**Who and why**
Our wireless-power laboratory wants to show that a radio beam alone can keep a machine in the air. It needs an insect-sized drone with flapping wings that takes off when the beam comes on. The laboratory will build and fly it itself, ten a year.

**Goals**
- Fly without battery or tether.
- Climb, hover and steer in roll and pitch, with commands sent over the same beam.

**Targets**
- Mass ready to fly: 1.8 g.
- Lift at full power: at least 1.15 times the weight.
- Supply after rectification: 12 V, no more than 1.6 W.
- Fits a circle of 130 mm and a height of 70 mm, standing and flying.
- Survives a level fall of 50 mm when the beam is cut.
- No dangerous voltage 3 seconds after the beam goes off.

**It must work with**
- Our transmitter: 5 GHz, circularly polarised, from a horn that points upward. A half-wave test antenna takes about 1 W from the beam anywhere in the flight zone.
- A flat sheet over the horn, on which the drone stands unaided.
- Our programming clip: six spring pins in a row at 2.0 mm pitch, 3.3 V logic.

**Environment**
- Still, dry indoor air at room temperature. People stay out while the beam is on.

**Cost**
- About €2,500 a drone in parts and outside work.

**Who makes it**
- A micromechanics prototype workshop. One technician assembles under a microscope.
- No moulds or dies: ten a year won't pay for them.

# The design

**What 1.8 g and one beam demand**

At 1.8 g the weight is 17.7 mN, so the wings must lift 20 mN. The 1.6 W has to cover wings, voltage conversion and logic. A 50 mm fall brings about 1 mJ to whatever touches the floor first.

**Bending crystals instead of motors**

A small coreless motor weighs some 0.4 g. Three of them, for three independent amplitudes, would take 1.2 g before any crank. Piezoelectric benders need no bearings or gears. Six weigh 0.76 g: each has 89 mg of crystal and 38 mg of titanium.

The plate is PIN-PMN-PT single crystal, 0.1 mm thick, bought diced and poled. Common piezo ceramic strains far less per volt. The crystal is glued to a slotted 0.13 mm titanium shim. The free length is 14 mm, tapering from 9 to 4.4 mm.

A flexure linkage could enlarge the stroke, but it would add six sets of loaded hinges. Each wing sits straight on its bender's tip instead, and resonance at 114 Hz gives ±12.5° about the clamp. The peak speed is 2π × 114 × 0.218 = 156 rad/s. I estimate 60 mW a wing, so the moment needed is 2 × 0.06 W / 156 rad/s = 0.77 N mm. The bender gives ±0.8 N mm at 150 V. That is 4% in hand on an estimate, so the full swing isn't shown yet: a first unit must reach ±12.5° at 150 V before release. Each unit is swept for resonance before it is fitted.

**Three pairs**

Two wings of a pair face each other, open by 44°, and swing in opposite senses, so their moments cancel in the post. Three pairs have three amplitudes, which give lift, roll and pitch.

Two pairs would give only lift and one tilt. They would also lift 4 × 4.5 = 18 mN against about 16.3 mN, a ratio of 1.10, which is under the target. Longer wings would need more moment, and the benders have none to spare.

The pairs lie at -23°, 90° and 203°. The widest gap is in front and holds the harness junction. The side pairs lift forward of the axis and together balance 2 sin 23° = 0.78 of one pair's lift at the back, so the back pair is trimmed to 0.88 of the swing, and 0.88² = 0.77. Level lift is then 18 + 9 × 0.77 = 25 mN. All pairs beat in step, so that their sideways throws nearly cancel.

**Wings that turn themselves over**

A second drive for pitch would double the actuators. The air tilts each wing about a film hinge under its leading edge instead. Four bridges of 35 µm PET, each 4.1 mm long across a 0.9 mm gap, give about 0.18 N mm a radian. At 57° their skin strains by 0.0175 × 0.995 / 0.9 = 1.9%, so they are wearing parts.

The leading edge is a bought carbon-fibre strip, 0.3 × 0.5 mm. The wing's 2 N mm put 2 / (0.5 × 0.3² / 6) = 270 MPa into it. Titanium veins of 0.08 mm stiffen the film, and a 2 µm PET membrane fills the outline.

**Flat layers, because moulds are out**

A moulded wing foot would be neat, but even a simple mould would cost about as much as a whole drone, for 60 feet a year. The foot is three layers of 0.3 mm clear PET: a notched core between two cheeks. Shims, stiffeners, films and hanger are also laser-cut flat, with 0.08 mm rounds in the foils' inside corners.

Film, stiffener and membrane hang in their panels by spurs and are laminated on two common pins. A last cut frees the wing.

The post is the one truly solid shape. It is printed in resin, standing on its cap so that the bender seats are upright. Its leg sockets are drilled afterwards.

**Legs that stay out of the beam's way**

Carbon-fibre legs conduct, and at about one wavelength long they would disturb the field round the antennas. The legs are coated fused-silica capillary, 0.7 mm outside, 0.53 mm inside and 67 mm long. They slope at 33° and stand 57 mm out. At 28° they would stand 70 mm out, beyond the 130 mm circle. I estimate that they ring at 155 Hz, between the beat and its double. A solid rod would ring at 0.8 of that, 124 Hz, too near the 114 Hz beat.

At touchdown, with the legs still unloaded, the receiver's edge is 11.4 mm above the floor. A 50 mm fall with that travel brings 19.4 mN × 61 mm = 1.2 mJ. The legs should take about 1.3 mJ.

**Catching a circular beam**

At 5 GHz half a wave is 30 mm. A dipole is offered 1 W, of which I expect some 0.65 W after rectification. Two would give 1.3 W, just under the load of 1.35 W. So there are three, two along the receiver and one across it, so that both directions of the rotating field are used. Their arms are sprung bronze foil, 0.05 mm thick.

The receiver and its third lobe are upright 0.08 mm FR4 sheets, edge-on to the beam and to the wings' downwash. A flat receiver would stand in both.

Each dipole feeds a Schottky bridge. The rails are 12 V for the step-up converter and 3.3 V for processor and sensor. I estimate 1.25 W for the drive at 12 V and 8 mA × 12 V = 0.1 W for the logic. The processor reads commands from the strength of the rectified beam, so no separate radio is needed.

**Hanging the electronics**

The control board is 0.12 mm FR4 and lies 25.5 mm under the leading edges, inside the circle of the wing roots. A round rod would let it turn. A flat 7075 aluminium hanger keys it to the post, so that the motion sensor stays square to the wings. Three 0.3 mm bronze pins locate the receiver in the board and carry the supply.

**150 V up to the crystals**

One branched flexible circuit would need a special order and much wasted sheet. The harness is a small FR4 junction with separate PET ribbons, 0.05 mm thick, each with a printed silver track. Each pair's ribbon loops over its nose and feeds both crystals. Slack 0.05 mm enamelled wires join the junction to the board, and conductive epoxy takes the shims to the return.

**Order of work**

1. Glue the legs and return ribbons to the post.
2. Build each wing unit flat: crystal on shim, foot, wing, second cheek.
3. Slide the units onto their seats, and fit each pair's ribbon once both its units are in.
4. Fit the junction.
5. Build the electronics on the bench. The board is loaded through its tab before it goes on the pins.
6. Glue the hanger into the post, solder the leads, weigh and trim.

Nothing is screwed. A broken wing means cutting its unit free of the seat, the ribbon and the conductive epoxy, and bonding on another.

**Check against the brief**

- Mass 1.8 g: missed. The estimate with parts, copper, solder and glue is 1.98 g. Before release 0.18 g must come out of the post, the boards and what is soldered to them, as no pair of wings can be spared. How much each can give has to be worked out, and it may cost stiffness. The model doesn't have this saving yet: it still shows these parts at their full weight.
- Lift 1.15 times the weight: to be tested. The estimate is 25 / 19.4 = 1.29, but a wing's lift could lie anywhere from 3 to 6.4 mN, and at 3 mN it stays on the floor. The target needs 1.15 × 19.4 / (4 + 2 × 0.77) = 4.0 mN a wing, to be measured on one unit before the rest are built.
- 12 V, 1.6 W: to be tested; estimate 1.35 W.
- Circle 130 mm: met, 116 mm over the wing tips. Height 70 mm: met, 59 mm over the harness loops.
- Roll, pitch and commands over the beam: provided for, to be tested.
- Fall of 50 mm: to be tested, with little in hand. The dipole arms touch and spring aside from about 15 mm. From above about 55 mm the receiver hits the floor, and cutting the beam is the only emergency stop. The legs' 1.3 mJ has to be measured on the bought capillary, and the laboratory must be asked whether a stop from higher up may break the drone.
- Safe after 3 seconds: to be tested. The high-voltage rail should bleed down within two. Until then the crystals' faces are bare and live.
- Standing on the sheet: met, on three feet 57 mm from the axis. Enough power from the horn: to be tested.
- Programming clip: met, six pads at 2.0 mm, with the processor's 3.3 V lines.
- €2,500: not costed. Flat-cut layers, a printed post and bought crystals, legs and bars serve it, but all parts and outside work have to be priced before release.
- Hinge life: no target, and unknown. An hour's flight is 410,000 beats. A sample wing must be run until its hinges fail, to set when units are changed.

design.py (build123d, millimetres) builds the pieces and their assembly, and ends with product, the parts list, where each made piece names the folder of its shop programs. Its other words: bodies: what moves as one, the first standing still; joins: how the copies of a body hold; joints: a tree, each at 0 in the pose drawn; holds_by: the pair that keeps a setting, or hand, or load; flexible: thin and springy; cables: drawn only; order: each copy with the way it comes from, and how far; show: about six seconds of the product at work; flexes: a piece that bends as the hinge; yearly: how many are made in a year; spec: the ratings, loads, sizes and flows of such a product; drives: what moves each axis; balances: it walks, flies, swims or balances.

FILE: design.py
"""Radio-powered flapping-wing flyer: six piezoelectric benders, six wings, 1.8 g."""
import math
from functools import cache

from build123d import *


# Layout. A pair is two wings that face each other; "side" is +1 for the one that lies anticlockwise.
WING_Z = 50  # leading edges above the floor; the dipoles' tips hang 6 above it
PAIRS = {"right": -23, "left": 203, "back": 90}  # directions seen from above
PAIR_OPENING = 44
# At full drive a wing's tip swings SWING each way about the clamp: its bender curls 10 degrees, and its bar bends for the rest.
# It pitches through PITCH and lifts 4.5 mN. The side pairs lie nearer the centre of mass, so the back pair is trimmed to BACK_EFFORT.
# Trimmed level, the six lift 25 mN; the flyer weighs 19.4 mN with its parts, copper, solder and glue, and hovers at HOVER of the full swing.
SWING, PITCH, BACK_EFFORT, HOVER = 12.5, 57, 0.88, 0.88
STEER = 0.04  # one side pair gains it and the other loses it, which leaves the lift as it is
BIAS = 3  # a drive of one polarity swings the wings about a slightly opened position
STROKE_RANGE, PITCH_RANGE = [-22, 28], [-60, 60]  # the wings of a pair would clap at -23.5
BEAT_HZ = 114

# Post; heights are from the leading edges
NOSE_R, NOSE_W = 3.9, 2.6
SEAT_L, LEDGE_W, LEDGE_H = 2, 0.2, 0.6
GROOVE_D = 1.4
POST_TOP, POST_BOTTOM = 5.6, -17.6
CAP_D, CAP_T = 3.6, 0.6
FIN_T = 0.6
WEB_R, SHOULDER_Z, WAIST_R, WAIST_Z = 2.4, -4.8, 2.2, -8
FIN = [(0, POST_TOP), (WEB_R, POST_TOP), (WEB_R, SHOULDER_Z), (NOSE_R, SHOULDER_Z), (WAIST_R, WAIST_Z), (WAIST_R, -11.5), (3.4, -15.5), (1, POST_BOTTOM), (0, POST_BOTTOM)]
WINDOW_TOP, WINDOW_TIP = 4.4, -5.4  # the post is open between its noses, whose pairs' moments cancel within them
LEGS = [-30, 90, 210]
LEG_D, LEG_SLOPE, LEG_CROSS = 0.7, 33, -12.5  # the legs' lines cross the post's axis at LEG_CROSS
LEG_BORE = 0.53  # hollow, a leg rings at 155 Hz, between the beat and its double
SOCKET_D, SOCKET_FROM, SOCKET_TO = 2, 1.6, 4.8
BOSS_W, BOSS_L, BOSS_FLOOR = 1.9, 2.9, 0.5  # round the hanger's socket
GLUE_PLAY, LEAD_IN = 0.1, 0.1  # legs and hanger are set in a jig while the glue cures

# Hanger. Its flat head bottoms in the post and clocks the boards; the control board lies between its collar and the receiver's mast,
# and its tongue goes through the board and laps the mast. It is elastic to 24 N mm, more than the boards bear.
HANGER_T, HANGER_W, HANGER_HOLE = 0.6, 0.8, 1.1
HEAD_W, HANGER_GRIP, COLLAR_W, COLLAR_H, TONGUE_LAP, HANGER_FLARE = 1.6, 2.5, 2, 0.4, 3, 0.8

# Bender; x runs out from the post's nose. At full drive the crystal's face has 0.16% of tension (30 MPa) and the shim 140 MPa each way.
# The air is its stop: an unsagging 150 V would swing it 15 degrees, with 0.2% and 180 MPa. The ends of the range give 0.34% and 320 MPa.
# The foil is as rolled, and yields at 550.
BENDER_L, ROOT_H, TIP_H = 14, 9, 4.4
CRYSTAL_T, SHIM_T = 0.1, 0.13
STACK_T = CRYSTAL_T + SHIM_T
SLITS, SLIT_FROM, SLIT_TO = 6, -1.4, 13.5  # the slits end on the seat and inside the holder, where the shim doesn't bend
CLAMP_END = 0.1

# Wing holder: a notched core between two cheeks, all cut from one clear sheet
HOLDER_H, HOLDER_T, HOLDER_BACK, HOLDER_LAP = 5.5, 0.3, 0.5, 0.8
NECK_L, NECK_H, NECK_ROOT_H, NECK_FLARE, NECK_R = 3.8, 1.3, 3, 1.4, 0.8
BAR_GRIP, NOTCH_PLAY = 3, 0.15

# Wing; x runs out from the root vein, y up from the middle of the bar
WING_ROOT, WING_L, CHORD = 21.3, 32.4, 11.1
# The bar stands on edge. Its depth puts the wing's up-and-down mode at 350 Hz, well over the lift's two pulses a beat;
BAR_T, BAR_H, BAR_END = HOLDER_T, 0.5, 31.5
BAR_START = BENDER_L + NECK_L - BAR_GRIP - WING_ROOT
FILM_T = 0.035
STIFFENER_T = 0.08
MEMBRANE_T = 0.002
CUFF_FROM, CUFF_L, CUFF_H = -2.4, 1.4, 1
HINGES, HINGE_FROM, HINGE_PITCH = 4, 0.5, 8.8
HINGE_L, HINGE_GAP = 4.1, 0.9  # film bridges, 0.18 N mm a radian in all: tuned to the wing's inertia, so that it turns over just before the stroke does
HINGE_Y = -BAR_H / 2 - HINGE_GAP / 2
VEIN_W, VEIN_TIP_W, RIM_W = 0.44, 0.22, 0.15
VEIN_TOP = HINGE_Y - HINGE_GAP / 2
VEIN_Y = VEIN_TOP - VEIN_W / 2
# A vein's stations: x, y and its width there. The veins thin out toward the trailing edge and the tip.
EDGE_VEIN = [(5.2, -CHORD, RIM_W), (0.2, -5.6, 0.22), (0, VEIN_Y, VEIN_W), (WING_L, VEIN_TOP - VEIN_TIP_W / 2, VEIN_TIP_W), (32, -4.6, RIM_W), (31.3, -6.6, RIM_W)]
EDGE_BENDS = [5, 0.5, 1.2, 3]
RIBS = [[(8.1, VEIN_TOP - 0.2, 0.3), (12, -3, 0.5), (14.4, -6.4, 0.2), (14.9, -10.2, RIM_W)],
        [(18.1, VEIN_TOP - 0.16, 0.26), (21.3, -2.8, 0.46), (22.9, -5.3, 0.2), (23.8, -9, RIM_W)]]
RIB_BENDS, CROTCH_R, RIM_BEND = [2, 4], 0.26, 12
SPUR_L, SPUR_W, SPUR_Y, SPUR_TOP = 0.6, 0.2, -3.1, 0.8  # the spurs by which the layers hang in their panels until they are laminated
SPUR_ENDS, TOP_SPURS = (-SPUR_L, WING_L - 0.2 + SPUR_L), (HINGE_FROM, BAR_END - 1)
PANEL_PINS, PANEL_PIN_D = [(-6, -5), (38, -5)], 2  # the same in all three panels
PANEL_WINDOW = [(BAR_START - 1, VEIN_TOP + 0.1), (BAR_END + 1, SPUR_TOP + 0.6)]  # the bar reaches the film through this window in the stiffener's panel
CORNER_R = 0.08  # inside corners of the foils

JUNCTION_X, JUNCTION_Y = -3, -11.5  # the trunk's back face
JUNCTION = [(-2.6, -20), (2.6, -20), (3.3, -19.3), (3.3, -17), (2, -15.7), (2, -14.6), (2.9, -13.7), (7.6, -13.7), (7.6, -11.5), (1.5, -11.5),
            (1.5, -9.8), (2.6, -8.7), (4.8, -8.7), (4.8, -6.4), (-3, -6.4), (-3, -8.7), (-1.5, -9.6), (-1.5, -11.5), (-4.6, -11.5),
            (-4.6, -13.7), (-3.1, -13.7), (-2, -14.8), (-2, -15.7), (-3.3, -17), (-3.3, -19.3)]
JUNCTION_INLETS = {"back": (-2.4, -17.5), "left": (-1, -19.1), "right": (1, -19.1), "return": (2.4, -17.5)}  # staggered for the high voltage
JUNCTION_OUTLETS = {"back": (-2.9, -12.6), "left": (-1.9, -7.4), "right": (3.6, -7.4), "return": (6.4, -12.4)}
RIBBON_W, RIBBON_T, RIBBON_AT = 2, 0.05, -0.9
RIBBON_SIDES = {"right": 1, "left": -1, "back": -1}  # the crystal on which each ribbon starts
TAIL_W, FOLD_R, KINK_R, FLAT = 1.4, 0.8, 1.5, 0.1
LOOP_R, LOOP_FLARE, LOOP_FOOT = 1.5, 45, 1.5
DROP = -9.6  # level at which the front ribbons cross to the junction
SWERVES = {"right": -12, "left": 42}
BACK_SLOPE, BACK_RISE, BACK_DIP, BACK_REACH, BACK_ARM_R, EASY_R = 32, 15, -16.2, -15, 7, 3
RETURN_TOP, RETURN_AT, RETURN_SLOPE, RETURN_DIP = -8.6, 1.9, 55, -15.4
RETURN_SWERVES = (10, 30)
TAIL = [("run", 1.6), ("bend", 14, EASY_R), ("run", 6), ("bend", 76, LOOP_R), ("run", FLAT), ("turn", 50, KINK_R), ("run", 2.4)]
WIRE_HOLE, EYE_BACK = 0.4, 0.6  # a ribbon's eye is pinned over the junction's plated hole, glued, and filled with conductive epoxy
LEAD_LOOPS = {"back": (8, -2), "left": (10, 1), "right": (9, 3), "return": (12, 5)}  # forward, to the right
TRACK_W, LAND_D = 0.3, 0.9  # each ribbon's track is printed in silver under a cover coat
TRACK_D = 0.1
WIRE_D, STRAP_D, BEAD_D = 0.05, 0.15, 0.4
BEAD_FOOT = -7.2  # where the bead down a fin ends

BOARD_T, HV_BOARD_T, JUNCTION_T = 0.08, 0.12, 0.24  # the thicker two carry 150 V; the control board flaps at 150 and 350 Hz, either side of the lift's pulses
BOARD_Z, BOARD_CORNER = WING_Z - 25.5, 0.5
BOARD = [(-12, -9), (3.2, -9), (3.2, -3), (4.3, -3), (4.3, -4.2), (7, -7), (12, -7), (16, -4.2), (16, 5.6), (13.4, 5.6), (11.6, 7.4),
         (6.4, 7.4), (4.3, 5.2), (4.3, 3.6), (3.2, 3.6), (3.2, 10.4), (-5.2, 10.4), (-6.8, 8.8), (-12, 8.8), (-12, 1.6), (-10, 1.6), (-10, -6.8), (-12, -6.8)]
BOARD_OUTLETS = {name: (x, -8.05) for name, x in (("back", -9.35), ("tail", -7.3), ("left", -5.2), ("right", -1.05), ("return", 1))}
PIN_D, PIN_L, PIN_LAP = 0.3, 2.1, 1.7  # three edge pins on the receiver's mast locate it in the control board and carry the supply
PIN_X = -HANGER_T / 2 - BOARD_T - PIN_D / 2
BOARD_INLETS = {"VRECT": (PIN_X, 2.8), "+3V3": (PIN_X, 1.7), "GND": (PIN_X, -1.9)}
TAB_X, TAB_Y, TAB_DROOP = 9.5, -7, 55  # the drooping tab is a board of its own
TAB_NECK, TAB_W, TAB_L, TAB_PAD_Y, TAB_PITCH = 3, 12.6, 7, -5.75, 2
TAB_HALF = [(TAB_NECK / 2, 0), (TAB_NECK / 2, -2.6), (TAB_W / 2, -4.3), (TAB_W / 2, -TAB_L)]
LINK_PITCH, LINK_BACK = 0.7, 0.9  # three links on each face join tab and board
TAB_LINES = {"+3V3": (-1, False), "SWDIO": (-1, True), "SWCLK": (0, True), "NRST": (0, False), "TX": (1, True), "GND": (1, False)}  # place, on top

# Receiver; x runs along the sheet from the notch toward the front, y up from the lower edge
MAST_H = 13.1
RECEIVER_X, RECEIVER_Y, RECEIVER_Z = -HANGER_T / 2, 2.5, BOARD_Z - MAST_H
LOBE_L, LOBE_H, LOBE_END, LOBE_TOP = 23.6, 11.4, 4.2, 7.4
MAST = [(8.4, MAST_H), (-2, MAST_H), (-2, 11.4), (0.2, 10.4), (2.2, 6.2)]
THIRD_AHEAD = 7
FEED_GAP, FEED_Y = 1.5, 1.1
RECEIVER_OUTLETS = {net: RECEIVER_Y - y for net, (_, y) in BOARD_INLETS.items()}
THIRD_LINKS = {"plus": (3.4, 8.6), "minus": (3.4, 7.2)}  # two wires through both sheets
RECEIVER_LINKS = {name: (LOBE_L / 2 + THIRD_AHEAD - x, y) for name, (x, y) in THIRD_LINKS.items()}
ARM_W, ARM_T, ARM_DROOP = 1, 0.05, 28
ARM = [("run", 2.6), ("bend", 24, 24), ("run", 0.5)]
CROSS_ARM = [("run", 1.7), ("turn", 90, 0.7), ("run", FLAT), ("bend", 90, 0.4), ("run", 0.3), ("turn", -22, 4), ("run", 8.4)]

sin, cos, tan = (lambda a, f=f: f(math.radians(a)) for f in (math.sin, math.cos, math.tan))
HALF_V = PAIR_OPENING / 2
LEG_L = (WING_Z + LEG_CROSS - LEG_D / 2 * cos(LEG_SLOPE)) / sin(LEG_SLOPE) - SOCKET_FROM
HANGER_FREE = WING_Z + POST_BOTTOM - BOARD_Z - HV_BOARD_T


def inside_corners(sketch):
    """The corners of a flat outline at which the material closes in, but for the very blunt ones."""
    face, found = sketch.face(), []
    ends = [(edge.position_at(t), edge.tangent_at(t) * (1 - 2 * t)) for edge in face.edges() for t in (0, 1)]
    for corner in face.vertices():
        at = Vector(corner)
        between = sum((way for end, way in ends if (end - at).length < 1e-5), Vector())
        if between.length > 0.6 and not face.is_inside(at + between.normalized() * 0.02):
            found.append(corner)
    return found


def plate(points, thickness, holes=()):
    """A bare circuit board."""
    with BuildPart() as part:
        with BuildSketch() as outline:
            Polygon(*points, align=None)
            fillet(inside_corners(outline.sketch_local), BOARD_CORNER)
            for at, d in holes:
                with Locations(at):
                    Circle(d / 2, mode=Mode.SUBTRACT)
        extrude(amount=thickness, dir=(0, 0, 1))
    return part.part


# Strips run along x with their face up. A step is ("run", length), ("bend", degrees toward the face, radius)
# or ("turn", degrees to the left in their own plane, radius).
def pivot(step):
    kind, angle, radius = step
    reach = math.copysign(radius, angle)
    return Axis((0, 0, reach), (0, -reach, 0)) if kind == "bend" else Axis((0, reach, 0), (0, 0, reach))


def after(steps, share=1):
    """Where a strip has got to; share is how much of the last step counts."""
    at = Location()
    for k, step in enumerate(steps, 1):
        amount = abs(step[1]) * (share if k == len(steps) else 1)
        if step[0] == "run":
            at *= Pos(amount, 0, 0)
        else:
            axis = pivot(step)
            at *= Pos(axis.position) * Rot(*axis.direction * amount) * Pos(-axis.position)
    return at


def strip(width, thickness, steps, eye=False):
    with BuildPart() as part:
        for k, step in enumerate(steps):
            at = after(steps[:k])
            with BuildSketch(Plane(at * Plane.YZ.location)):
                Rectangle(width, thickness)
            if step[0] == "run":
                extrude(amount=step[1])
            else:
                revolve(axis=pivot(step).located(at), revolution_arc=abs(step[1]))
        if eye:
            with Locations(after(steps) * Pos(-EYE_BACK, 0, 0)):
                Hole(WIRE_HOLE / 2, thickness)
    return part.part


def stretched(start, before, behind, way, goal):
    """before + a run + behind, the run so long that the strip ends at goal, measured along way."""
    reach = lambda run: (start * after([*before, ("run", run), *behind])).position.dot(Vector(way))
    return [*before, ("run", (goal - reach(0)) / (reach(1) - reach(0))), *behind]


def wing_place(pair, side):
    """Origin in the middle of the bender at the nose: x along the span, y up."""
    return Pos(0, 0, WING_Z) * Rot(0, 0, PAIRS[pair]) * Pos(NOSE_R, side * NOSE_W / 2) * Rot(0, 0, side * HALF_V) * Pos(0, side * STACK_T / 2) * Rot(90, 0, 0)


def ribbon_place(pair, side):
    """A ribbon starts on this crystal's root and runs up, its face outward."""
    start = Plane((RIBBON_AT, LOOP_FOOT, -side * (STACK_T + RIBBON_T) / 2), x_dir=(0, 1, 0), z_dir=(0, 0, -side))
    return wing_place(pair, side) * start.location


def loop(side):
    """Up one crystal, over the pair's nose and down the other to its lower edge."""
    up = [("bend", LOOP_FLARE, LOOP_R), ("run", 0.3), ("bend", -90 - LOOP_FLARE, LOOP_R), ("run", FLAT)]
    out = STACK_T + RIBBON_T / 2 + after(up).position.Z
    apex = (NOSE_W / 2 + out * cos(HALF_V)) / sin(HALF_V) + RIBBON_AT
    return [("run", ROOT_H / 2 + FLAT - LOOP_FOOT), *up, ("turn", -side * PAIR_OPENING, apex), *up[::-1], ("run", ROOT_H + FLAT)]


def front_ribbon(pair):
    """From the side wing's crystal over to the front wing's, then forward to the junction's top."""
    side, swerve = RIBBON_SIDES[pair], SWERVES[pair]
    start, (x, z) = ribbon_place(pair, side), JUNCTION_OUTLETS[pair]
    skew = 90 + PAIRS["right"] - HALF_V
    steps = [*loop(side), ("run", -DROP - ROOT_H / 2 - FOLD_R), ("bend", 90, FOLD_R), ("run", FLAT), ("turn", side * (skew + swerve), KINK_R)]
    steps = stretched(start, steps, [("turn", -side * swerve, KINK_R)], (1, 0, 0), JUNCTION_X + x)
    steps = stretched(start, steps, [("bend", 90, FOLD_R)], (0, 1, 0), JUNCTION_Y + RIBBON_T / 2)
    return stretched(start, steps, [], (0, 0, 1), WING_Z + z + EYE_BACK)


def back_ribbon():
    """Over the back pair, down and out to the left, then round in a wide arm to the junction."""
    start, (x, z) = ribbon_place("back", RIBBON_SIDES["back"]), JUNCTION_OUTLETS["back"]
    steps = [*loop(RIBBON_SIDES["back"]), ("run", 0.4), ("bend", BACK_SLOPE, EASY_R)]
    steps = stretched(start, steps, [("bend", 90 - BACK_SLOPE, EASY_R)], (0, 0, 1), WING_Z + BACK_DIP)
    steps += [("run", FLAT), ("turn", -HALF_V, EASY_R), ("run", FLAT), ("bend", BACK_RISE, EASY_R)]
    steps = stretched(start, steps, [("bend", 90 - BACK_RISE, FOLD_R)], (1, 0, 0), BACK_REACH)
    steps = stretched(start, steps, [("turn", 90, KINK_R)], (0, 0, 1), WING_Z + z)
    steps = stretched(start, steps, [("bend", 90, BACK_ARM_R)], (0, 1, 0), JUNCTION_Y + RIBBON_T / 2)
    return stretched(start, steps, [], (1, 0, 0), JUNCTION_X + x + EYE_BACK)


def fin_place(pair):
    """A return ribbon starts on the clockwise face of this pair's fin and runs down."""
    return Pos(0, 0, WING_Z) * Rot(0, 0, PAIRS[pair]) * Plane((RETURN_AT, -(FIN_T + RIBBON_T) / 2, RETURN_TOP), x_dir=(0, 0, -1), z_dir=(0, -1, 0)).location


RETURN_PLACE, TAIL_PLACE = fin_place("right"), fin_place("left")


def return_ribbon():
    """From the post's right fin down to the junction's right arm."""
    (x, z), (first, second) = JUNCTION_OUTLETS["return"], RETURN_SWERVES
    steps = [("run", 1.4), ("bend", 90, FOLD_R), ("run", FLAT), ("turn", first - PAIRS["right"], KINK_R), ("run", FLAT), ("bend", -RETURN_SLOPE, FOLD_R)]
    steps = stretched(RETURN_PLACE, steps, [("bend", RETURN_SLOPE, FOLD_R)], (0, 0, 1), WING_Z + RETURN_DIP)
    steps = stretched(RETURN_PLACE, [*steps, ("run", FLAT), ("turn", second - first, KINK_R)], [("turn", -second, KINK_R)], (1, 0, 0), JUNCTION_X + x)
    steps = stretched(RETURN_PLACE, steps, [("bend", 90, FOLD_R)], (0, 1, 0), JUNCTION_Y + RIBBON_T / 2)
    return stretched(RETURN_PLACE, steps, [], (0, 0, 1), WING_Z + z + EYE_BACK)


RIBBONS = {"right": front_ribbon("right"), "left": front_ribbon("left"), "back": back_ribbon(), "return": return_ribbon()}


@cache
def make_post():
    """Three noses carry the benders; the fins tie them at top and foot, and carry the legs."""
    seat_r, seat_w = NOSE_R - SEAT_L * cos(HALF_V), NOSE_W / 2 - SEAT_L * sin(HALF_V)
    with BuildPart() as post:
        for angle in PAIRS.values():
            turned = Rot(0, 0, angle)
            with BuildSketch(Plane(turned * Plane.XZ.location)):
                Polygon(*FIN, align=None)
                Polygon((0, WINDOW_TIP), (seat_r, WINDOW_TIP + seat_r), (seat_r, WINDOW_TOP), (0, WINDOW_TOP), align=None, mode=Mode.SUBTRACT)
            extrude(amount=FIN_T / 2, both=True)
            for z, top, more in ((-ROOT_H / 2, POST_TOP, 0), (-ROOT_H / 2 - LEDGE_H, -ROOT_H / 2, LEDGE_W)):
                with BuildSketch(Plane(turned * Pos(0, 0, z))):
                    Polygon((seat_r, -seat_w - more), (NOSE_R, -NOSE_W / 2 - more), (NOSE_R, NOSE_W / 2 + more), (seat_r, seat_w + more), align=None)
                    if not more:
                        with Locations((NOSE_R, 0)):
                            Circle(GROOVE_D / 2, mode=Mode.SUBTRACT)
                extrude(amount=top - z)
        for angle in LEGS:
            with BuildSketch(Plane(leg_line(angle)).offset(SOCKET_FROM / 2)):
                Circle(SOCKET_D / 2)
            extrude(amount=SOCKET_TO - SOCKET_FROM / 2)
        with BuildSketch(Plane.XY.offset(POST_TOP)):
            Circle(CAP_D / 2)
        extrude(amount=-CAP_T)
        with BuildSketch(Plane.XY.offset(POST_BOTTOM)):
            SlotOverall(BOSS_L, BOSS_W, rotation=90)
        extrude(amount=HANGER_GRIP + BOSS_FLOOR)
        with BuildSketch(Plane.XY.offset(POST_BOTTOM)):
            Rectangle(HANGER_T + GLUE_PLAY, HEAD_W + GLUE_PLAY)
        extrude(amount=HANGER_GRIP, mode=Mode.SUBTRACT)
        chamfer(post.faces().filter_by(Plane.XY).sort_by(Axis.Z)[0].inner_wires()[0].edges(), LEAD_IN)
        for mouth, d, depth in sockets():
            with Locations(mouth):
                CounterSinkHole(d / 2, d / 2 + LEAD_IN, depth, 90)
    return post.part


def leg_line(angle):
    return Pos(0, 0, LEG_CROSS) * Rot(0, 0, angle) * Rot(0, 90 + LEG_SLOPE, 0)


def sockets():
    """Mouth, diameter and depth of the holes for the three legs."""
    return [(leg_line(a) * Pos(0, 0, SOCKET_TO), LEG_D + GLUE_PLAY, SOCKET_TO - SOCKET_FROM) for a in LEGS]


def make_leg():
    with BuildPart() as leg:
        with BuildSketch():
            Circle(LEG_D / 2)
            Circle(LEG_BORE / 2, mode=Mode.SUBTRACT)
        extrude(amount=LEG_L)
    return leg.part


def make_pin():
    with BuildPart() as pin:
        with BuildSketch():
            Circle(PIN_D / 2)
        extrude(amount=PIN_L)
    return pin.part


def make_hanger():
    """Tongue, collar, stem and head; y runs up from the control board's top."""
    tip, top, stem = -HV_BOARD_T - TONGUE_LAP, HANGER_FREE + HANGER_GRIP, HANGER_W / 2
    half = [(stem - 2 * LEAD_IN, tip), (stem, tip + 4 * LEAD_IN), (stem, 0), (COLLAR_W / 2, 0), (COLLAR_W / 2, COLLAR_H), (stem, COLLAR_H + HANGER_FLARE),
            (stem, HANGER_FREE - HANGER_FLARE), (HEAD_W / 2, HANGER_FREE), (HEAD_W / 2, top - 2 * LEAD_IN), (HEAD_W / 2 - 2 * LEAD_IN, top)]
    with BuildPart() as hanger:
        with BuildSketch() as outline:
            Polygon(*half, *((-x, y) for x, y in half[::-1]), align=None)
            fillet(inside_corners(outline.sketch_local), CORNER_R)
        extrude(amount=HANGER_T)
    return hanger.part


def bender_height(x):
    return ROOT_H + (TIP_H - ROOT_H) * max(x, 0) / BENDER_L


def bender_outline(*stations):
    return [(x, way * bender_height(x) / 2) for way in (-1, 1) for x in stations[::-way]]


def crystal_between(*stations):
    with BuildPart() as crystal:
        with BuildSketch():
            Polygon(*bender_outline(*stations), align=None)
        extrude(amount=CRYSTAL_T)
    return crystal.part


def make_crystal_root():
    """The still end of the one bought crystal plate."""
    return crystal_between(-SEAT_L, 0, CLAMP_END)


def make_crystal():
    """The end of the plate that swings."""
    return crystal_between(CLAMP_END, BENDER_L)


def make_shim():
    """The slits fan out with the outline, as wide as the ribs between them."""
    with BuildPart() as shim:
        with BuildSketch() as outline:
            Polygon(*bender_outline(-SEAT_L, 0, BENDER_L), align=None)
            for k in range(SLITS):
                low, high = ((2 * k + n) / (2 * SLITS + 1) - 0.5 for n in (1, 2))
                corners = ((SLIT_FROM, low), (SLIT_TO, low), (SLIT_TO, high), (SLIT_FROM, high))
                Polygon(*((x, share * bender_height(x)) for x, share in corners), align=None, mode=Mode.SUBTRACT)
            fillet(inside_corners(outline.sketch_local), CORNER_R)
        extrude(amount=SHIM_T)
    return shim.part


def holder_outline():
    """A T with a flared neck; x = 0 is the bender's tip."""
    half = [(-HOLDER_LAP, -HOLDER_H / 2), (HOLDER_BACK, -HOLDER_H / 2), (HOLDER_BACK, -NECK_ROOT_H / 2), (NECK_FLARE, -NECK_H / 2), (NECK_L, -NECK_H / 2)]
    with BuildSketch(mode=Mode.PRIVATE) as outline:
        Polygon(*half, *((x, -y) for x, y in half[::-1]), align=None)
        fillet(inside_corners(outline.sketch_local), NECK_R)
    return outline.sketch


def make_holder():
    """The core: one open notch locates the bender's tip, the other the bar's end."""
    shape = holder_outline()
    with BuildPart() as holder:
        with BuildSketch() as outline:
            add(shape)
            Polygon(*((x - BENDER_L, y + math.copysign(NOTCH_PLAY / 2, y)) for x, y in bender_outline(BENDER_L - HOLDER_LAP, BENDER_L)), align=None, mode=Mode.SUBTRACT)
            with Locations((NECK_L, 0)):
                Rectangle(BAR_GRIP, BAR_H + NOTCH_PLAY, align=(Align.MAX, Align.CENTER), mode=Mode.SUBTRACT)
            fillet(inside_corners(outline.sketch_local), CORNER_R)
        extrude(amount=HOLDER_T)
    return holder.part


def make_cheek():
    """One on each face of the core, lapping bender and bar."""
    shape = holder_outline()
    with BuildPart() as cheek:
        with BuildSketch():
            add(shape)
        extrude(amount=HOLDER_T)
    return cheek.part


def make_bar():
    """A length of strip, its fibres along x; the film lies on its top face."""
    with BuildPart() as bar:
        with BuildSketch():
            with Locations((BAR_START, 0)):
                Rectangle(BAR_END - BAR_START, BAR_H, align=(Align.MIN, Align.CENTER))
        extrude(amount=BAR_T)
    return bar.part


def vein(stations, bends):
    """A tapering vein; a flank keeps its distance from the middle line round each bend."""
    middle = [Vector(x, y) for x, y, _ in stations]
    normals = [Vector(0, 0, 1).cross((b - a).normalized()) for a, b in zip(middle, middle[1:])]
    mitres = [(a + b) / (1 + a.dot(b)) for a, b in zip([normals[0], *normals], [*normals, normals[-1]])]
    flanks = [[at + mitre * side * width / 2 for at, mitre, (_, _, width) in zip(middle, mitres, stations)] for side in (1, -1)]
    with BuildSketch(mode=Mode.PRIVATE) as sketch:
        with BuildLine():
            for flank in flanks:
                FilletPolyline(*flank, radius=bends)
            for end in (0, -1):
                Line(flanks[0][end], flanks[1][end])
        make_face()
    face = sketch.face()
    return face if face.normal_at().Z > 0 else -face


TRAILING_EDGE = [station[:2] for station in (EDGE_VEIN[0], *(rib[-1] for rib in RIBS), EDGE_VEIN[-1])]


@cache
def veins(rim):
    """Edge vein, two ribs and the spurs at root and tip, with or without the trailing rim."""
    faces = [vein(EDGE_VEIN, EDGE_BENDS), *(vein(rib, RIB_BENDS) for rib in RIBS)]
    with BuildSketch(mode=Mode.PRIVATE) as sketch:
        for face in faces:
            add(face)
        corners = inside_corners(sketch.sketch_local)
        fillet([min(corners, key=lambda corner: (Vector(corner) - Vector(rib[1][:2])).length) for rib in RIBS], CROTCH_R)
        with Locations((SPUR_ENDS[0] + SPUR_L / 2, SPUR_Y), (SPUR_ENDS[1] - SPUR_L / 2, SPUR_Y)):
            Rectangle(SPUR_L, SPUR_W)
        if rim:
            with BuildLine(mode=Mode.PRIVATE) as line:
                FilletPolyline(*TRAILING_EDGE, radius=RIM_BEND)
            add(Face(line.wire().offset_2d(RIM_W / 2 + 0.01)))
    return sketch.sketch


def make_stiffener():
    shape = veins(rim=False)
    with BuildPart() as stiffener:
        with BuildSketch() as outline:
            add(shape)
            fillet(inside_corners(outline.sketch_local), CORNER_R)
        extrude(amount=STIFFENER_T)
    return stiffener.part


def make_vein_film():
    """One film: the strip on the bar with its spurs, four hinge bridges, the veins and the trailing rim."""
    shape = veins(rim=True)
    with BuildPart() as film:
        with BuildSketch() as outline:
            add(shape)
            with Locations((CUFF_FROM, 0)):
                Rectangle(BAR_END - CUFF_FROM, BAR_H, align=(Align.MIN, Align.CENTER))
                Rectangle(CUFF_L, CUFF_H, align=(Align.MIN, Align.CENTER))
            with Locations([(x, 0) for x in TOP_SPURS]):
                Rectangle(SPUR_W, SPUR_TOP, align=Align.MIN)
            with Locations([(HINGE_FROM + k * HINGE_PITCH, HINGE_Y) for k in range(HINGES)]):
                Rectangle(HINGE_L, HINGE_GAP + VEIN_TIP_W, align=(Align.MIN, Align.CENTER))
            fillet(inside_corners(outline.sketch_local), CORNER_R)
        extrude(amount=FILM_T)
    return film.part


def make_membrane():
    """It fills the veins' outline, and stays clear of the hinges."""
    shape = Face(veins(rim=True).face().outer_wire())
    with BuildPart() as membrane:
        with BuildSketch() as outline:
            add(shape)
            fillet(inside_corners(outline.sketch_local), CORNER_R)
        extrude(amount=MEMBRANE_T, dir=(0, 0, 1))
    return membrane.part


def make_junction():
    return plate(JUNCTION, JUNCTION_T, [(at, WIRE_HOLE) for at in JUNCTION_OUTLETS.values()])


def make_right_ribbon():
    return strip(RIBBON_W, RIBBON_T, RIBBONS["right"], eye=True)


def make_left_ribbon():
    return strip(RIBBON_W, RIBBON_T, RIBBONS["left"], eye=True)


def make_back_ribbon():
    return strip(RIBBON_W, RIBBON_T, RIBBONS["back"], eye=True)


def make_return_ribbon():
    return strip(RIBBON_W, RIBBON_T, RIBBONS["return"], eye=True)


def make_return_tail():
    return strip(TAIL_W, RIBBON_T, TAIL)


def make_control_board():
    """Converter and half bridges on the left, processor and motion sensor on the right."""
    return plate(BOARD, HV_BOARD_T, [((0, 0), HANGER_HOLE), *((at, WIRE_HOLE) for at in BOARD_INLETS.values())])


def make_tab():
    return plate([*((-x, y) for x, y in TAB_HALF), *TAB_HALF[::-1]], BOARD_T)


def lobe(x):
    """A lobe's outline about its feed at x, from its front end over the top."""
    half = [(LOBE_L / 2, 0), (LOBE_L / 2, LOBE_END), (LOBE_TOP / 2, LOBE_H)]
    return [*((x + u, y) for u, y in half), *((x - u, y) for u, y in half[::-1])]


def make_receiver():
    """Two rectifier lobes, and between them the regulator's mast that reaches up to the control board."""
    outline = [*lobe(LOBE_L / 2)[:3], (MAST[0][0], LOBE_H), *MAST, *lobe(-LOBE_L / 2)[1:]]
    return plate(outline, BOARD_T, [(at, WIRE_HOLE) for at in RECEIVER_LINKS.values()])


def make_third_lobe():
    return plate(lobe(0), BOARD_T, [(at, WIRE_HOLE) for at in THIRD_LINKS.values()])


def make_dipole_arm():
    return strip(ARM_W, ARM_T, ARM)


def make_cross_arm():
    return strip(ARM_W, ARM_T, CROSS_ARM)


# Places
WINGS = [(pair, side) for pair in PAIRS for side in (1, -1)]
POST_PLACE = Pos(0, 0, WING_Z)
JUNCTION_PLACE = Pos(JUNCTION_X, JUNCTION_Y, WING_Z) * Rot(90, 0, 0)
BOARD_PLACE = Pos(0, 0, BOARD_Z)
HANGER_PLACE = Plane((-HANGER_T / 2, 0, BOARD_Z + HV_BOARD_T), x_dir=(0, 1, 0), z_dir=(1, 0, 0)).location
TAB_PLACE = Pos(TAB_X, TAB_Y, BOARD_Z) * Rot(TAB_DROOP, 0, 0)
RECEIVER_PLACE = Plane((RECEIVER_X, RECEIVER_Y, RECEIVER_Z), x_dir=(0, -1, 0), z_dir=(-1, 0, 0)).location
THIRD_PLACE = RECEIVER_PLACE * Pos(LOBE_L / 2 + THIRD_AHEAD, 0) * Rot(0, 180, 0)
ARM_PLACES = [sheet * Pos(way * FEED_GAP / 3, FEED_Y, BOARD_T + ARM_T / 2) * Rot(0, 0, way * (90 - ARM_DROOP) - 90)
              for sheet in (RECEIVER_PLACE * Pos(-LOBE_L / 2, 0), THIRD_PLACE) for way in (1, -1)]
CROSS_PLACES = [RECEIVER_PLACE * Pos(LOBE_L / 2 + way * FEED_GAP / 2, FEED_Y + 0.4, BOARD_T + ARM_T / 2) * Rot(0, 90 - 90 * way, 0) * Rot(0, 0, -90) for way in (1, -1)]


def layer(pair, side, z):
    return wing_place(pair, side) * Pos(WING_ROOT, 0, z)


def point(place, *at):
    return list((place * Pos(*at)).position)


def heading(place, *way):
    return list((place * Pos(*way)).position - place.position)


# Conductors
def way(*stations):
    """Stations (place, point, direction) as a cable's way on the frame."""
    return [["frame", point(place, *at), heading(place, *to)] for place, at, to in stations]


def track(start, steps):
    """Along the middle of a ribbon's face."""
    places = [start * after(steps[:k], share) for k, step in enumerate(steps, 1) if step[1] != FLAT for share in ((1,) if step[0] == "run" else (0.5, 1))]
    return way(*((place, (0, 0, (RIBBON_T + TRACK_D) / 2), (1, 0, 0)) for place in [start, *places]))


def to_eye(steps):
    """A ribbon's steps as far as its eye."""
    return [*steps[:-1], ("run", steps[-1][1] - EYE_BACK)]


def crystal_beads(pair, side):
    """Conductive epoxy from the ribbon's lands to the gold faces of both crystals."""
    first, second, lift = ribbon_place(pair, side), ribbon_place(pair, -side), BEAD_D / 2 + RIBBON_T / 2
    across, wetted = -side * (RIBBON_W / 2 + BEAD_D / 4), BEAD_D / 4
    return [way((first, (LAND_D / 2, 0, lift), (-1, 0, 0)), (first, (-1, 0, wetted), (-1, 0, 0))),
            way((second, (-LOOP_FOOT, 0, lift), (1, -side, 0)), (second, (-0.3, across, wetted), (1, -side, 0)))]


BEAD_FOOT_R = NOSE_R + BEAD_D / 2 + (WAIST_R - NOSE_R) * (BEAD_FOOT - SHOULDER_Z) / (WAIST_Z - SHOULDER_Z)


def nose_beads(pair):
    """Conductive epoxy joins a pair's shims across the nose and runs down the fin's edge."""
    place, r = POST_PLACE * Rot(0, 0, PAIRS[pair]), NOSE_R + BEAD_D / 2
    shim = NOSE_W / 2 + BEAD_D / 2 * tan(HALF_V)
    return [way((place, (r, -shim, 0), (0, 1, 0)), (place, (r, shim, 0), (0, 1, 0))),
            way((place, (r, 0, 0), (0, 0, -1)), (place, (r, 0, SHOULDER_Z), (0, 0, -1)), (place, (BEAD_FOOT_R, 0, BEAD_FOOT), (-1, 0, -2)))]


def return_wire(pair, side, end):
    """From the foot of a nose's bead round the fin's edge to the top of a return ribbon."""
    place = POST_PLACE * Rot(0, 0, PAIRS[pair])
    return way((place, (BEAD_FOOT_R, 0, BEAD_FOOT), (0, side, 0)), (place, (WAIST_R, side * 1.1, -7.6), (-2, side, -1)), (end, (0, 0, TRACK_D), (1, 0, 0)))


def lead(name, reach, swing):
    """A slack loop from the control board to the junction's land."""
    x, y = BOARD_OUTLETS[name]
    return way((BOARD_PLACE, (x, y, HV_BOARD_T), (0, -1, 1)), (BOARD_PLACE, (x + swing, y - reach, 4), (0, 0, 1)),
               (JUNCTION_PLACE, (*JUNCTION_INLETS[name], JUNCTION_T), (0, 0, -1)))


def tab_link(place, top):
    x, rise = place * LINK_PITCH, 1 if top else -1
    on_board, on_tab = (HV_BOARD_T + STRAP_D / 2, BOARD_T + STRAP_D / 2) if top else (-STRAP_D / 2, -STRAP_D / 2)
    return way((BOARD_PLACE, (TAB_X + x, TAB_Y + LINK_BACK, on_board), (0, -4, rise)), (TAB_PLACE, (x, -LINK_BACK, on_tab), (0, -4, -rise)))


RIBBON_PLACES = {**{pair: ribbon_place(pair, side) for pair, side in RIBBON_SIDES.items()}, "return": RETURN_PLACE}
TRACKS = [*(track(start, to_eye(RIBBONS[name])) for name, start in RIBBON_PLACES.items()), track(TAIL_PLACE, TAIL)]
TAIL_END = TAIL_PLACE * after(TAIL)
BEADS = [*(bead for pair, side in RIBBON_SIDES.items() for bead in crystal_beads(pair, side) + nose_beads(pair)),
         way(*((TAIL_END, (x, 0, (RIBBON_T + BEAD_D) / 2), (1, 0, 0)) for x in (-LAND_D, 0)))]
WIRES = [
    *(lead(name, *loop) for name, loop in LEAD_LOOPS.items()),
    way((TAIL_END, (0, 0, TRACK_D), (1, 0, 0)), (BOARD_PLACE, (-17, -2, 7), (0, -1, -0.3)),
        (BOARD_PLACE, (*BOARD_OUTLETS["tail"], HV_BOARD_T), (0.5, 0, -1))),
    return_wire("right", -1, RETURN_PLACE), return_wire("left", -1, TAIL_PLACE), return_wire("back", 1, TAIL_PLACE),
]
STRAPS = [
    *(tab_link(*line) for line in TAB_LINES.values()),
    *(way((THIRD_PLACE, (*THIRD_LINKS[pole], BOARD_T), (0, 0, -1)), (RECEIVER_PLACE, (*RECEIVER_LINKS[pole], BOARD_T), (0, 0, 1))) for pole in THIRD_LINKS),
]


def wingbeat(effort, steer=0):
    """One beat in eight phases: the wings open and close, their trailing edges lagging. The pairs beat in step, so that their side forces cancel to 0.01 N;
    the lift's two pulses a beat bob the body by 0.04 mm."""
    shares = {"right": effort + steer, "left": effort - steer, "back": effort * BACK_EFFORT}

    def pose(pair, phase):
        return ("stroke", BIAS + shares[pair] * SWING * sin(phase)), ("pitch", -shares[pair] * PITCH * cos(phase))

    return [{"move": {f"{axis} {n}": round(value, 1) for n, (pair, _) in enumerate(WINGS, 1) for axis, value in pose(pair, phase)},
             "seconds": 0.19, "steady": True} for phase in range(45, 361, 45)]

if __name__ == "__main__":
    leg, root, crystal, shim, holder, cheek, bar = make_leg(), make_crystal_root(), make_crystal(), make_shim(), make_holder(), make_cheek(), make_bar()
    film, stiffener, membrane, arm, cross_arm, pin = make_vein_film(), make_stiffener(), make_membrane(), make_dipole_arm(), make_cross_arm(), make_pin()
    assembly = Compound(children=[
        POST_PLACE * make_post(),  # Post-1
        *[POST_PLACE * leg_line(a) * Pos(0, 0, SOCKET_FROM) * leg for a in LEGS],  # Leg
        *[wing_place(p, s) * Pos(0, 0, (s * CRYSTAL_T - SHIM_T) / 2) * shim for p, s in WINGS],  # Shim
        *[wing_place(p, s) * Pos(0, 0, (-s * SHIM_T - CRYSTAL_T) / 2) * root for p, s in WINGS],  # Crystal root
        *[wing_place(p, s) * Pos(0, 0, (-s * SHIM_T - CRYSTAL_T) / 2) * crystal for p, s in WINGS],  # Crystal
        *[wing_place(p, s) * Pos(BENDER_L, 0, -HOLDER_T / 2) * holder for p, s in WINGS],  # Wing holder
        *[wing_place(p, s) * Pos(BENDER_L, 0, (face - 0.5) * HOLDER_T) * cheek for p, s in WINGS for face in (-1, 1)],  # Holder cheek
        *[layer(p, s, -BAR_T / 2) * bar for p, s in WINGS],  # Leading-edge bar
        *[layer(p, s, BAR_T / 2) * film for p, s in WINGS],  # Vein film
        *[layer(p, s, BAR_T / 2 - STIFFENER_T) * stiffener for p, s in WINGS],  # Vein stiffener
        *[layer(p, s, BAR_T / 2 + FILM_T) * membrane for p, s in WINGS],  # Membrane
        JUNCTION_PLACE * make_junction(),  # Harness junction-1
        RIBBON_PLACES["right"] * make_right_ribbon(),  # Right ribbon-1
        RIBBON_PLACES["left"] * make_left_ribbon(),  # Left ribbon-1
        RIBBON_PLACES["back"] * make_back_ribbon(),  # Back ribbon-1
        RETURN_PLACE * make_return_ribbon(),  # Return ribbon-1
        TAIL_PLACE * make_return_tail(),  # Return tail-1
        HANGER_PLACE * make_hanger(),  # Hanger-1
        BOARD_PLACE * make_control_board(),  # Control board-1
        TAB_PLACE * make_tab(),  # Programming tab-1
        RECEIVER_PLACE * make_receiver(),  # Receiver board-1
        *[BOARD_PLACE * Pos(*at, -PIN_LAP) * pin for at in BOARD_INLETS.values()],  # Edge pin
        THIRD_PLACE * make_third_lobe(),  # Third lobe-1
        *[place * arm for place in ARM_PLACES],  # Dipole arm
        *[place * cross_arm for place in CROSS_PLACES],  # Cross arm
    ])

YELLOW, TITANIUM = "#e3bd1c plastic", "titanium grade 2"
CRYSTAL = "piezo actuator plate, PIN-PMN-PT single crystal 0.1 mm, poled, gold electrodes, 175 V"
NUMBERED = [(n, pair, side) for n, (pair, side) in enumerate(WINGS, 1)]
CHEEKS = {n: [f"Holder cheek-{2 * n - 1}", f"Holder cheek-{2 * n}"] for n, _, _ in NUMBERED}  # on the bar's bare face, and on its film's
product = {
    "name": "Radio-powered six-wing flapping flyer",
    "yearly": 10,
    "pieces": {
        "Post": {"folder": "post", "material": "resin", "finish": "#dedcc4 plastic"},
        "Leg": {"bought": f"coated fused-silica capillary {LEG_D} x {LEG_BORE} mm", "material": "glass", "finish": "#f0ece2 plastic", "grams": 0.022},
        "Shim": {"folder": "shim", "material": TITANIUM, "finish": "bronze", "flexible": True},
        # Root and swinging end are one plate, which bends with its shim
        "Crystal root": {"bought": CRYSTAL, "finish": "gold", "grams": 0.015},
        "Crystal": {"bought": CRYSTAL, "finish": "gold", "grams": 0.074},
        "Wing holder": {"folder": "wing_holder", "material": "PET", "finish": "clear"},
        "Holder cheek": {"folder": "holder_cheek", "material": "PET", "finish": "clear"},
        "Leading-edge bar": {"bought": f"pultruded carbon-fibre strip {BAR_T} x {BAR_H} mm", "material": "carbon fibre", "finish": "#2e2620 plastic", "grams": 0.009},
        "Vein film": {"folder": "vein_film", "material": "PET", "finish": "#6e4a24 plastic", "flexible": True},
        "Vein stiffener": {"folder": "vein_stiffener", "material": TITANIUM, "finish": "bronze"},
        "Membrane": {"folder": "membrane", "material": "PET", "finish": "clear"},
        "Harness junction": {"folder": "junction", "material": "FR4", "finish": YELLOW},
        "Right ribbon": {"folder": "right_ribbon", "material": "PET", "finish": YELLOW, "flexible": True},
        "Left ribbon": {"folder": "left_ribbon", "material": "PET", "finish": YELLOW, "flexible": True},
        "Back ribbon": {"folder": "back_ribbon", "material": "PET", "finish": YELLOW, "flexible": True},
        "Return ribbon": {"folder": "return_ribbon", "material": "PET", "finish": YELLOW, "flexible": True},
        "Return tail": {"folder": "return_tail", "material": "PET", "finish": YELLOW, "flexible": True},
        "Hanger": {"folder": "hanger", "material": "aluminium 7075-T6", "finish": "aluminium"},
        "Control board": {"folder": "control_board", "material": "FR4", "finish": "#39452f plastic"},
        "Programming tab": {"folder": "tab", "material": "FR4", "finish": "#55663f plastic"},
        "Receiver board": {"folder": "receiver", "material": "FR4", "finish": "#2b2628 plastic"},
        "Edge pin": {"folder": "edge_pin", "material": "phosphor bronze", "finish": "tin"},
        "Third lobe": {"folder": "third_lobe", "material": "FR4", "finish": "#c8923c plastic"},
        "Dipole arm": {"folder": "dipole_arm", "material": "phosphor bronze", "finish": "#4d5c2c paint"},
        "Cross arm": {"folder": "cross_arm", "material": "phosphor bronze", "finish": "#4d5c2c paint"},
    },
    "bodies": {
        "frame": ["Post-1"],
        **{f"spar {n}": [f"Wing holder-{n}", *CHEEKS[n], f"Leading-edge bar-{n}", f"Crystal-{n}"] for n, _, _ in NUMBERED},
        **{f"wing {n}": [f"Vein film-{n}", f"Vein stiffener-{n}", f"Membrane-{n}"] for n, _, _ in NUMBERED},
    },
    "joins": [
        # Crystal to shim is conductive epoxy, which takes the buried electrode to the return.
        *[["Post-1", f"Leg-{n}", "glue"] for n in (1, 2, 3)],
        *[[f"{a}-{n}", f"{b}-{n}", "glue"] for n, _, _ in NUMBERED for a, b in (
            ("Shim", "Crystal root"), ("Shim", "Crystal"), ("Wing holder", "Leading-edge bar"), ("Leading-edge bar", "Vein film"), ("Vein film", "Vein stiffener"), ("Membrane", "Vein film"))],
        *[[cheek, f"{piece}-{n}", "glue"] for n, _, side in NUMBERED for cheek, lapped in zip(CHEEKS[n][::side], ("Crystal", "Shim"))
          for piece in (lapped, "Wing holder", "Leading-edge bar")],
        *[["Post-1", f"Shim-{n}", "glue"] for n, _, _ in NUMBERED],
        *[[f"{pair.title()} ribbon-1", f"Crystal root-{n}", "glue"] for n, pair, _ in NUMBERED],
        *[[f"{name.title()} ribbon-1", "Harness junction-1", "glue"] for name in RIBBONS],
        ["Post-1", "Return ribbon-1", "glue"], ["Post-1", "Return tail-1", "glue"],
        *[[piece, "Hanger-1", "glue"] for piece in ("Post-1", "Control board-1", "Receiver board-1")],
        *[[board, f"Edge pin-{n}", "solder"] for board in ("Receiver board-1", "Control board-1") for n in (1, 2, 3)],
        # The tab holds by three soldered straps on each face and a fillet of epoxy along its edge
        ["Control board-1", "Programming tab-1", "solder"],
        ["Receiver board-1", "Third lobe-1", "glue"],
        *[[sheet, f"Dipole arm-{n}", "solder"] for n, sheet in enumerate(["Receiver board-1"] * 2 + ["Third lobe-1"] * 2, 1)],
        *[["Receiver board-1", f"Cross arm-{n}", "solder"] for n in (1, 2)],
    ],
    "joints": [
        *[{"name": f"stroke {n}", "type": "hinge", "on": "frame", "moves": f"spar {n}", "at": point(wing_place(p, s), CLAMP_END, 0, 0),
           "axis": [0, 0, s], "range": STROKE_RANGE, "flexes": f"Shim-{n}"} for n, p, s in NUMBERED],
        *[{"name": f"pitch {n}", "type": "hinge", "on": f"spar {n}", "moves": f"wing {n}", "at": point(layer(p, s, (BAR_T + FILM_T) / 2), WING_L / 2, HINGE_Y, 0),
           "axis": heading(wing_place(p, s), s, 0, 0), "range": PITCH_RANGE, "flexes": f"Vein film-{n}", "holds_by": "load"} for n, p, s in NUMBERED],
    ],
    # Torque is the bender's blocked moment at 150 V, half of it each way from the middle; resonance gives the swing.
    "drives": [{"joint": f"stroke {n}", "by": [f"Crystal root-{n}", f"Crystal-{n}"], "rated": 0.0008, "peak": 0.0016, "speed": round(2 * math.pi * BEAT_HZ * SWING, -2)}
               for n, _, _ in NUMBERED],
    "balances": True,
    # Rails: three 5 GHz dipoles in a circularly polarised beam, each offered 1 W -> matched Schottky bridges, 12 V 0.16 A (third lobe by two straps; 30 V unloaded, clamped at 33 V)
    # -> edge pin 1 -> step-up and ladder, 150 V and 1.45 W, with a 220 nF reservoir. 12 V -> regulator, 3.3 V 8 mA -> edge pin 2 -> processor and sensor.
    # Load: a bonded crystal has 26 nF. At full drive six take 60 mW each for the wings, and with their charge and the pull-ups 0.9 W, or 1.25 W at 12 V.
    # The three pulses are centred on one instant, and their widths set the efforts. They begin as the wings turn, when these take no power: the reservoir
    # shares its charge with the crystals, dips to 80 V, and the step-up lifts both together, which leaves the 80 V fundamental that the full swing needs.
    # Drives: half bridge Q1/Q2 -> back lead -> back ribbon -> crystals 5 and 6; Q3/Q4 -> left lead -> left ribbon -> crystals 3 and 4;
    # Q5/Q6 -> right lead -> right ribbon -> crystals 1 and 2; 90 mA for 0.1 ms at an edge. The shims return by the nose beads, the return ribbon and the tail.
    # The motion sensor is on the processor's I2C bus. A divider takes the rectified rail to the processor, which so reads the beam's strength and the commands keyed on it;
    # told to land, or as the beam fades, it sinks at 0.3 m/s, which puts 0.09 mJ into the legs. There is no switch, brake or encoder: cutting the beam is the emergency stop.
    # The crystals' gold faces and the lands are bare. They are live only while the 12 V rail stands and the processor enables the step-up,
    # never from the programming tab, and bleed down within two seconds.
    "cables": [{"d": d, "finish": finish, "through": through} for d, finish, ways in (
        (TRACK_D, "#a8741c plastic", TRACKS), (BEAD_D, "#3a3632 plastic", BEADS), (WIRE_D, "copper", WIRES), (STRAP_D, "tin", STRAPS)) for through in ways],
    "order": [
        {"put": ["Post-1"]},
        *[{"put": [f"Leg-{n}"], "from": heading(leg_line(a), 0, 0, 1), "travel": 5} for n, a in enumerate(LEGS, 1)],
        {"put": ["Return ribbon-1"], "from": heading(RETURN_PLACE, 0, 0, 1), "travel": 10},
        {"put": ["Return tail-1"], "from": heading(TAIL_PLACE, 0, 0, 1), "travel": 10},
        *[step for n, p, s in NUMBERED[::-1] for step in (
            {"group": f"wing unit {n}", "steps": [
                {"put": [f"Shim-{n}"]},
                {"put": [f"Crystal root-{n}", f"Crystal-{n}"], "from": heading(wing_place(p, s), 0, 0, -s), "travel": 3},
                # The holder is stacked in a nest of its outline: bender and bar are laid into the core's open notches, and the second cheek closes them.
                {"group": f"holder {n}", "steps": [{"put": [CHEEKS[n][0]]}, {"put": [f"Wing holder-{n}"], "from": heading(wing_place(p, s), 0, 0, 1), "travel": 3}]},
                {"put": [f"@holder {n}"], "from": heading(wing_place(p, s), 0, 0, -1), "travel": 3},
                # The layers are laminated on two pins while they hang in their panels; the bar lies in the jig's groove, in the window of the stiffener's panel.
                # A last cut frees the wing.
                {"group": f"wing {n}", "steps": [
                    {"put": [f"Vein film-{n}"]},
                    {"put": [f"Vein stiffener-{n}", f"Leading-edge bar-{n}"], "from": heading(wing_place(p, s), 0, 0, -1), "travel": 3},
                    {"put": [f"Membrane-{n}"], "from": heading(wing_place(p, s), 0, 0, 1), "travel": 3}]},
                {"put": [f"@wing {n}"], "from": heading(wing_place(p, s), 0, 0, 1), "travel": 3},
                {"put": [CHEEKS[n][1]], "from": heading(wing_place(p, s), 0, 0, 1), "travel": 3}]},
            {"put": [f"@wing unit {n}"], "from": heading(wing_place(p, s), 1, 0, 0), "travel": 20},
            *([{"put": [f"{p.title()} ribbon-1"], "from": [0, 0, 1], "travel": 26}] if s > 0 else []))],
        {"put": ["Harness junction-1"], "from": [0, -1, 0], "travel": 30},
        {"group": "electronics", "steps": [
            {"put": ["Receiver board-1"]},
            {"put": ["Third lobe-1"], "from": [1, 0, 0], "travel": 5},
            {"put": ["Dipole arm-1", "Dipole arm-2"], "from": [-1, 0, 0], "travel": 5},
            {"put": ["Dipole arm-3", "Dipole arm-4"], "from": [1, 0, 0], "travel": 5},
            {"put": ["Cross arm-1", "Cross arm-2"], "from": [-1, 0, 0], "travel": 12},
            {"put": [f"Edge pin-{n}" for n in (1, 2, 3)], "from": [-1, 0, 0], "travel": 5},
            # The board is programmed on the bench, with its tab, before it goes on the pins.
            {"group": "controller", "steps": [{"put": ["Control board-1"]}, {"put": ["Programming tab-1"], "from": [0, -1, 0], "travel": 5}]},
            {"put": ["@controller"], "from": [0, 0, 1], "travel": 12},
            {"put": ["Hanger-1"], "from": [0, 0, 1], "travel": 6}]},
        {"put": ["@electronics"], "from": [0, 0, -1], "travel": 32},
    ],
    "show": [*wingbeat(1), *wingbeat(1), *wingbeat(HOVER + STEER, STEER), *wingbeat(HOVER)],
    "spec": {"grams": 1.8, "volts": 12, "watts": 1.6},
}
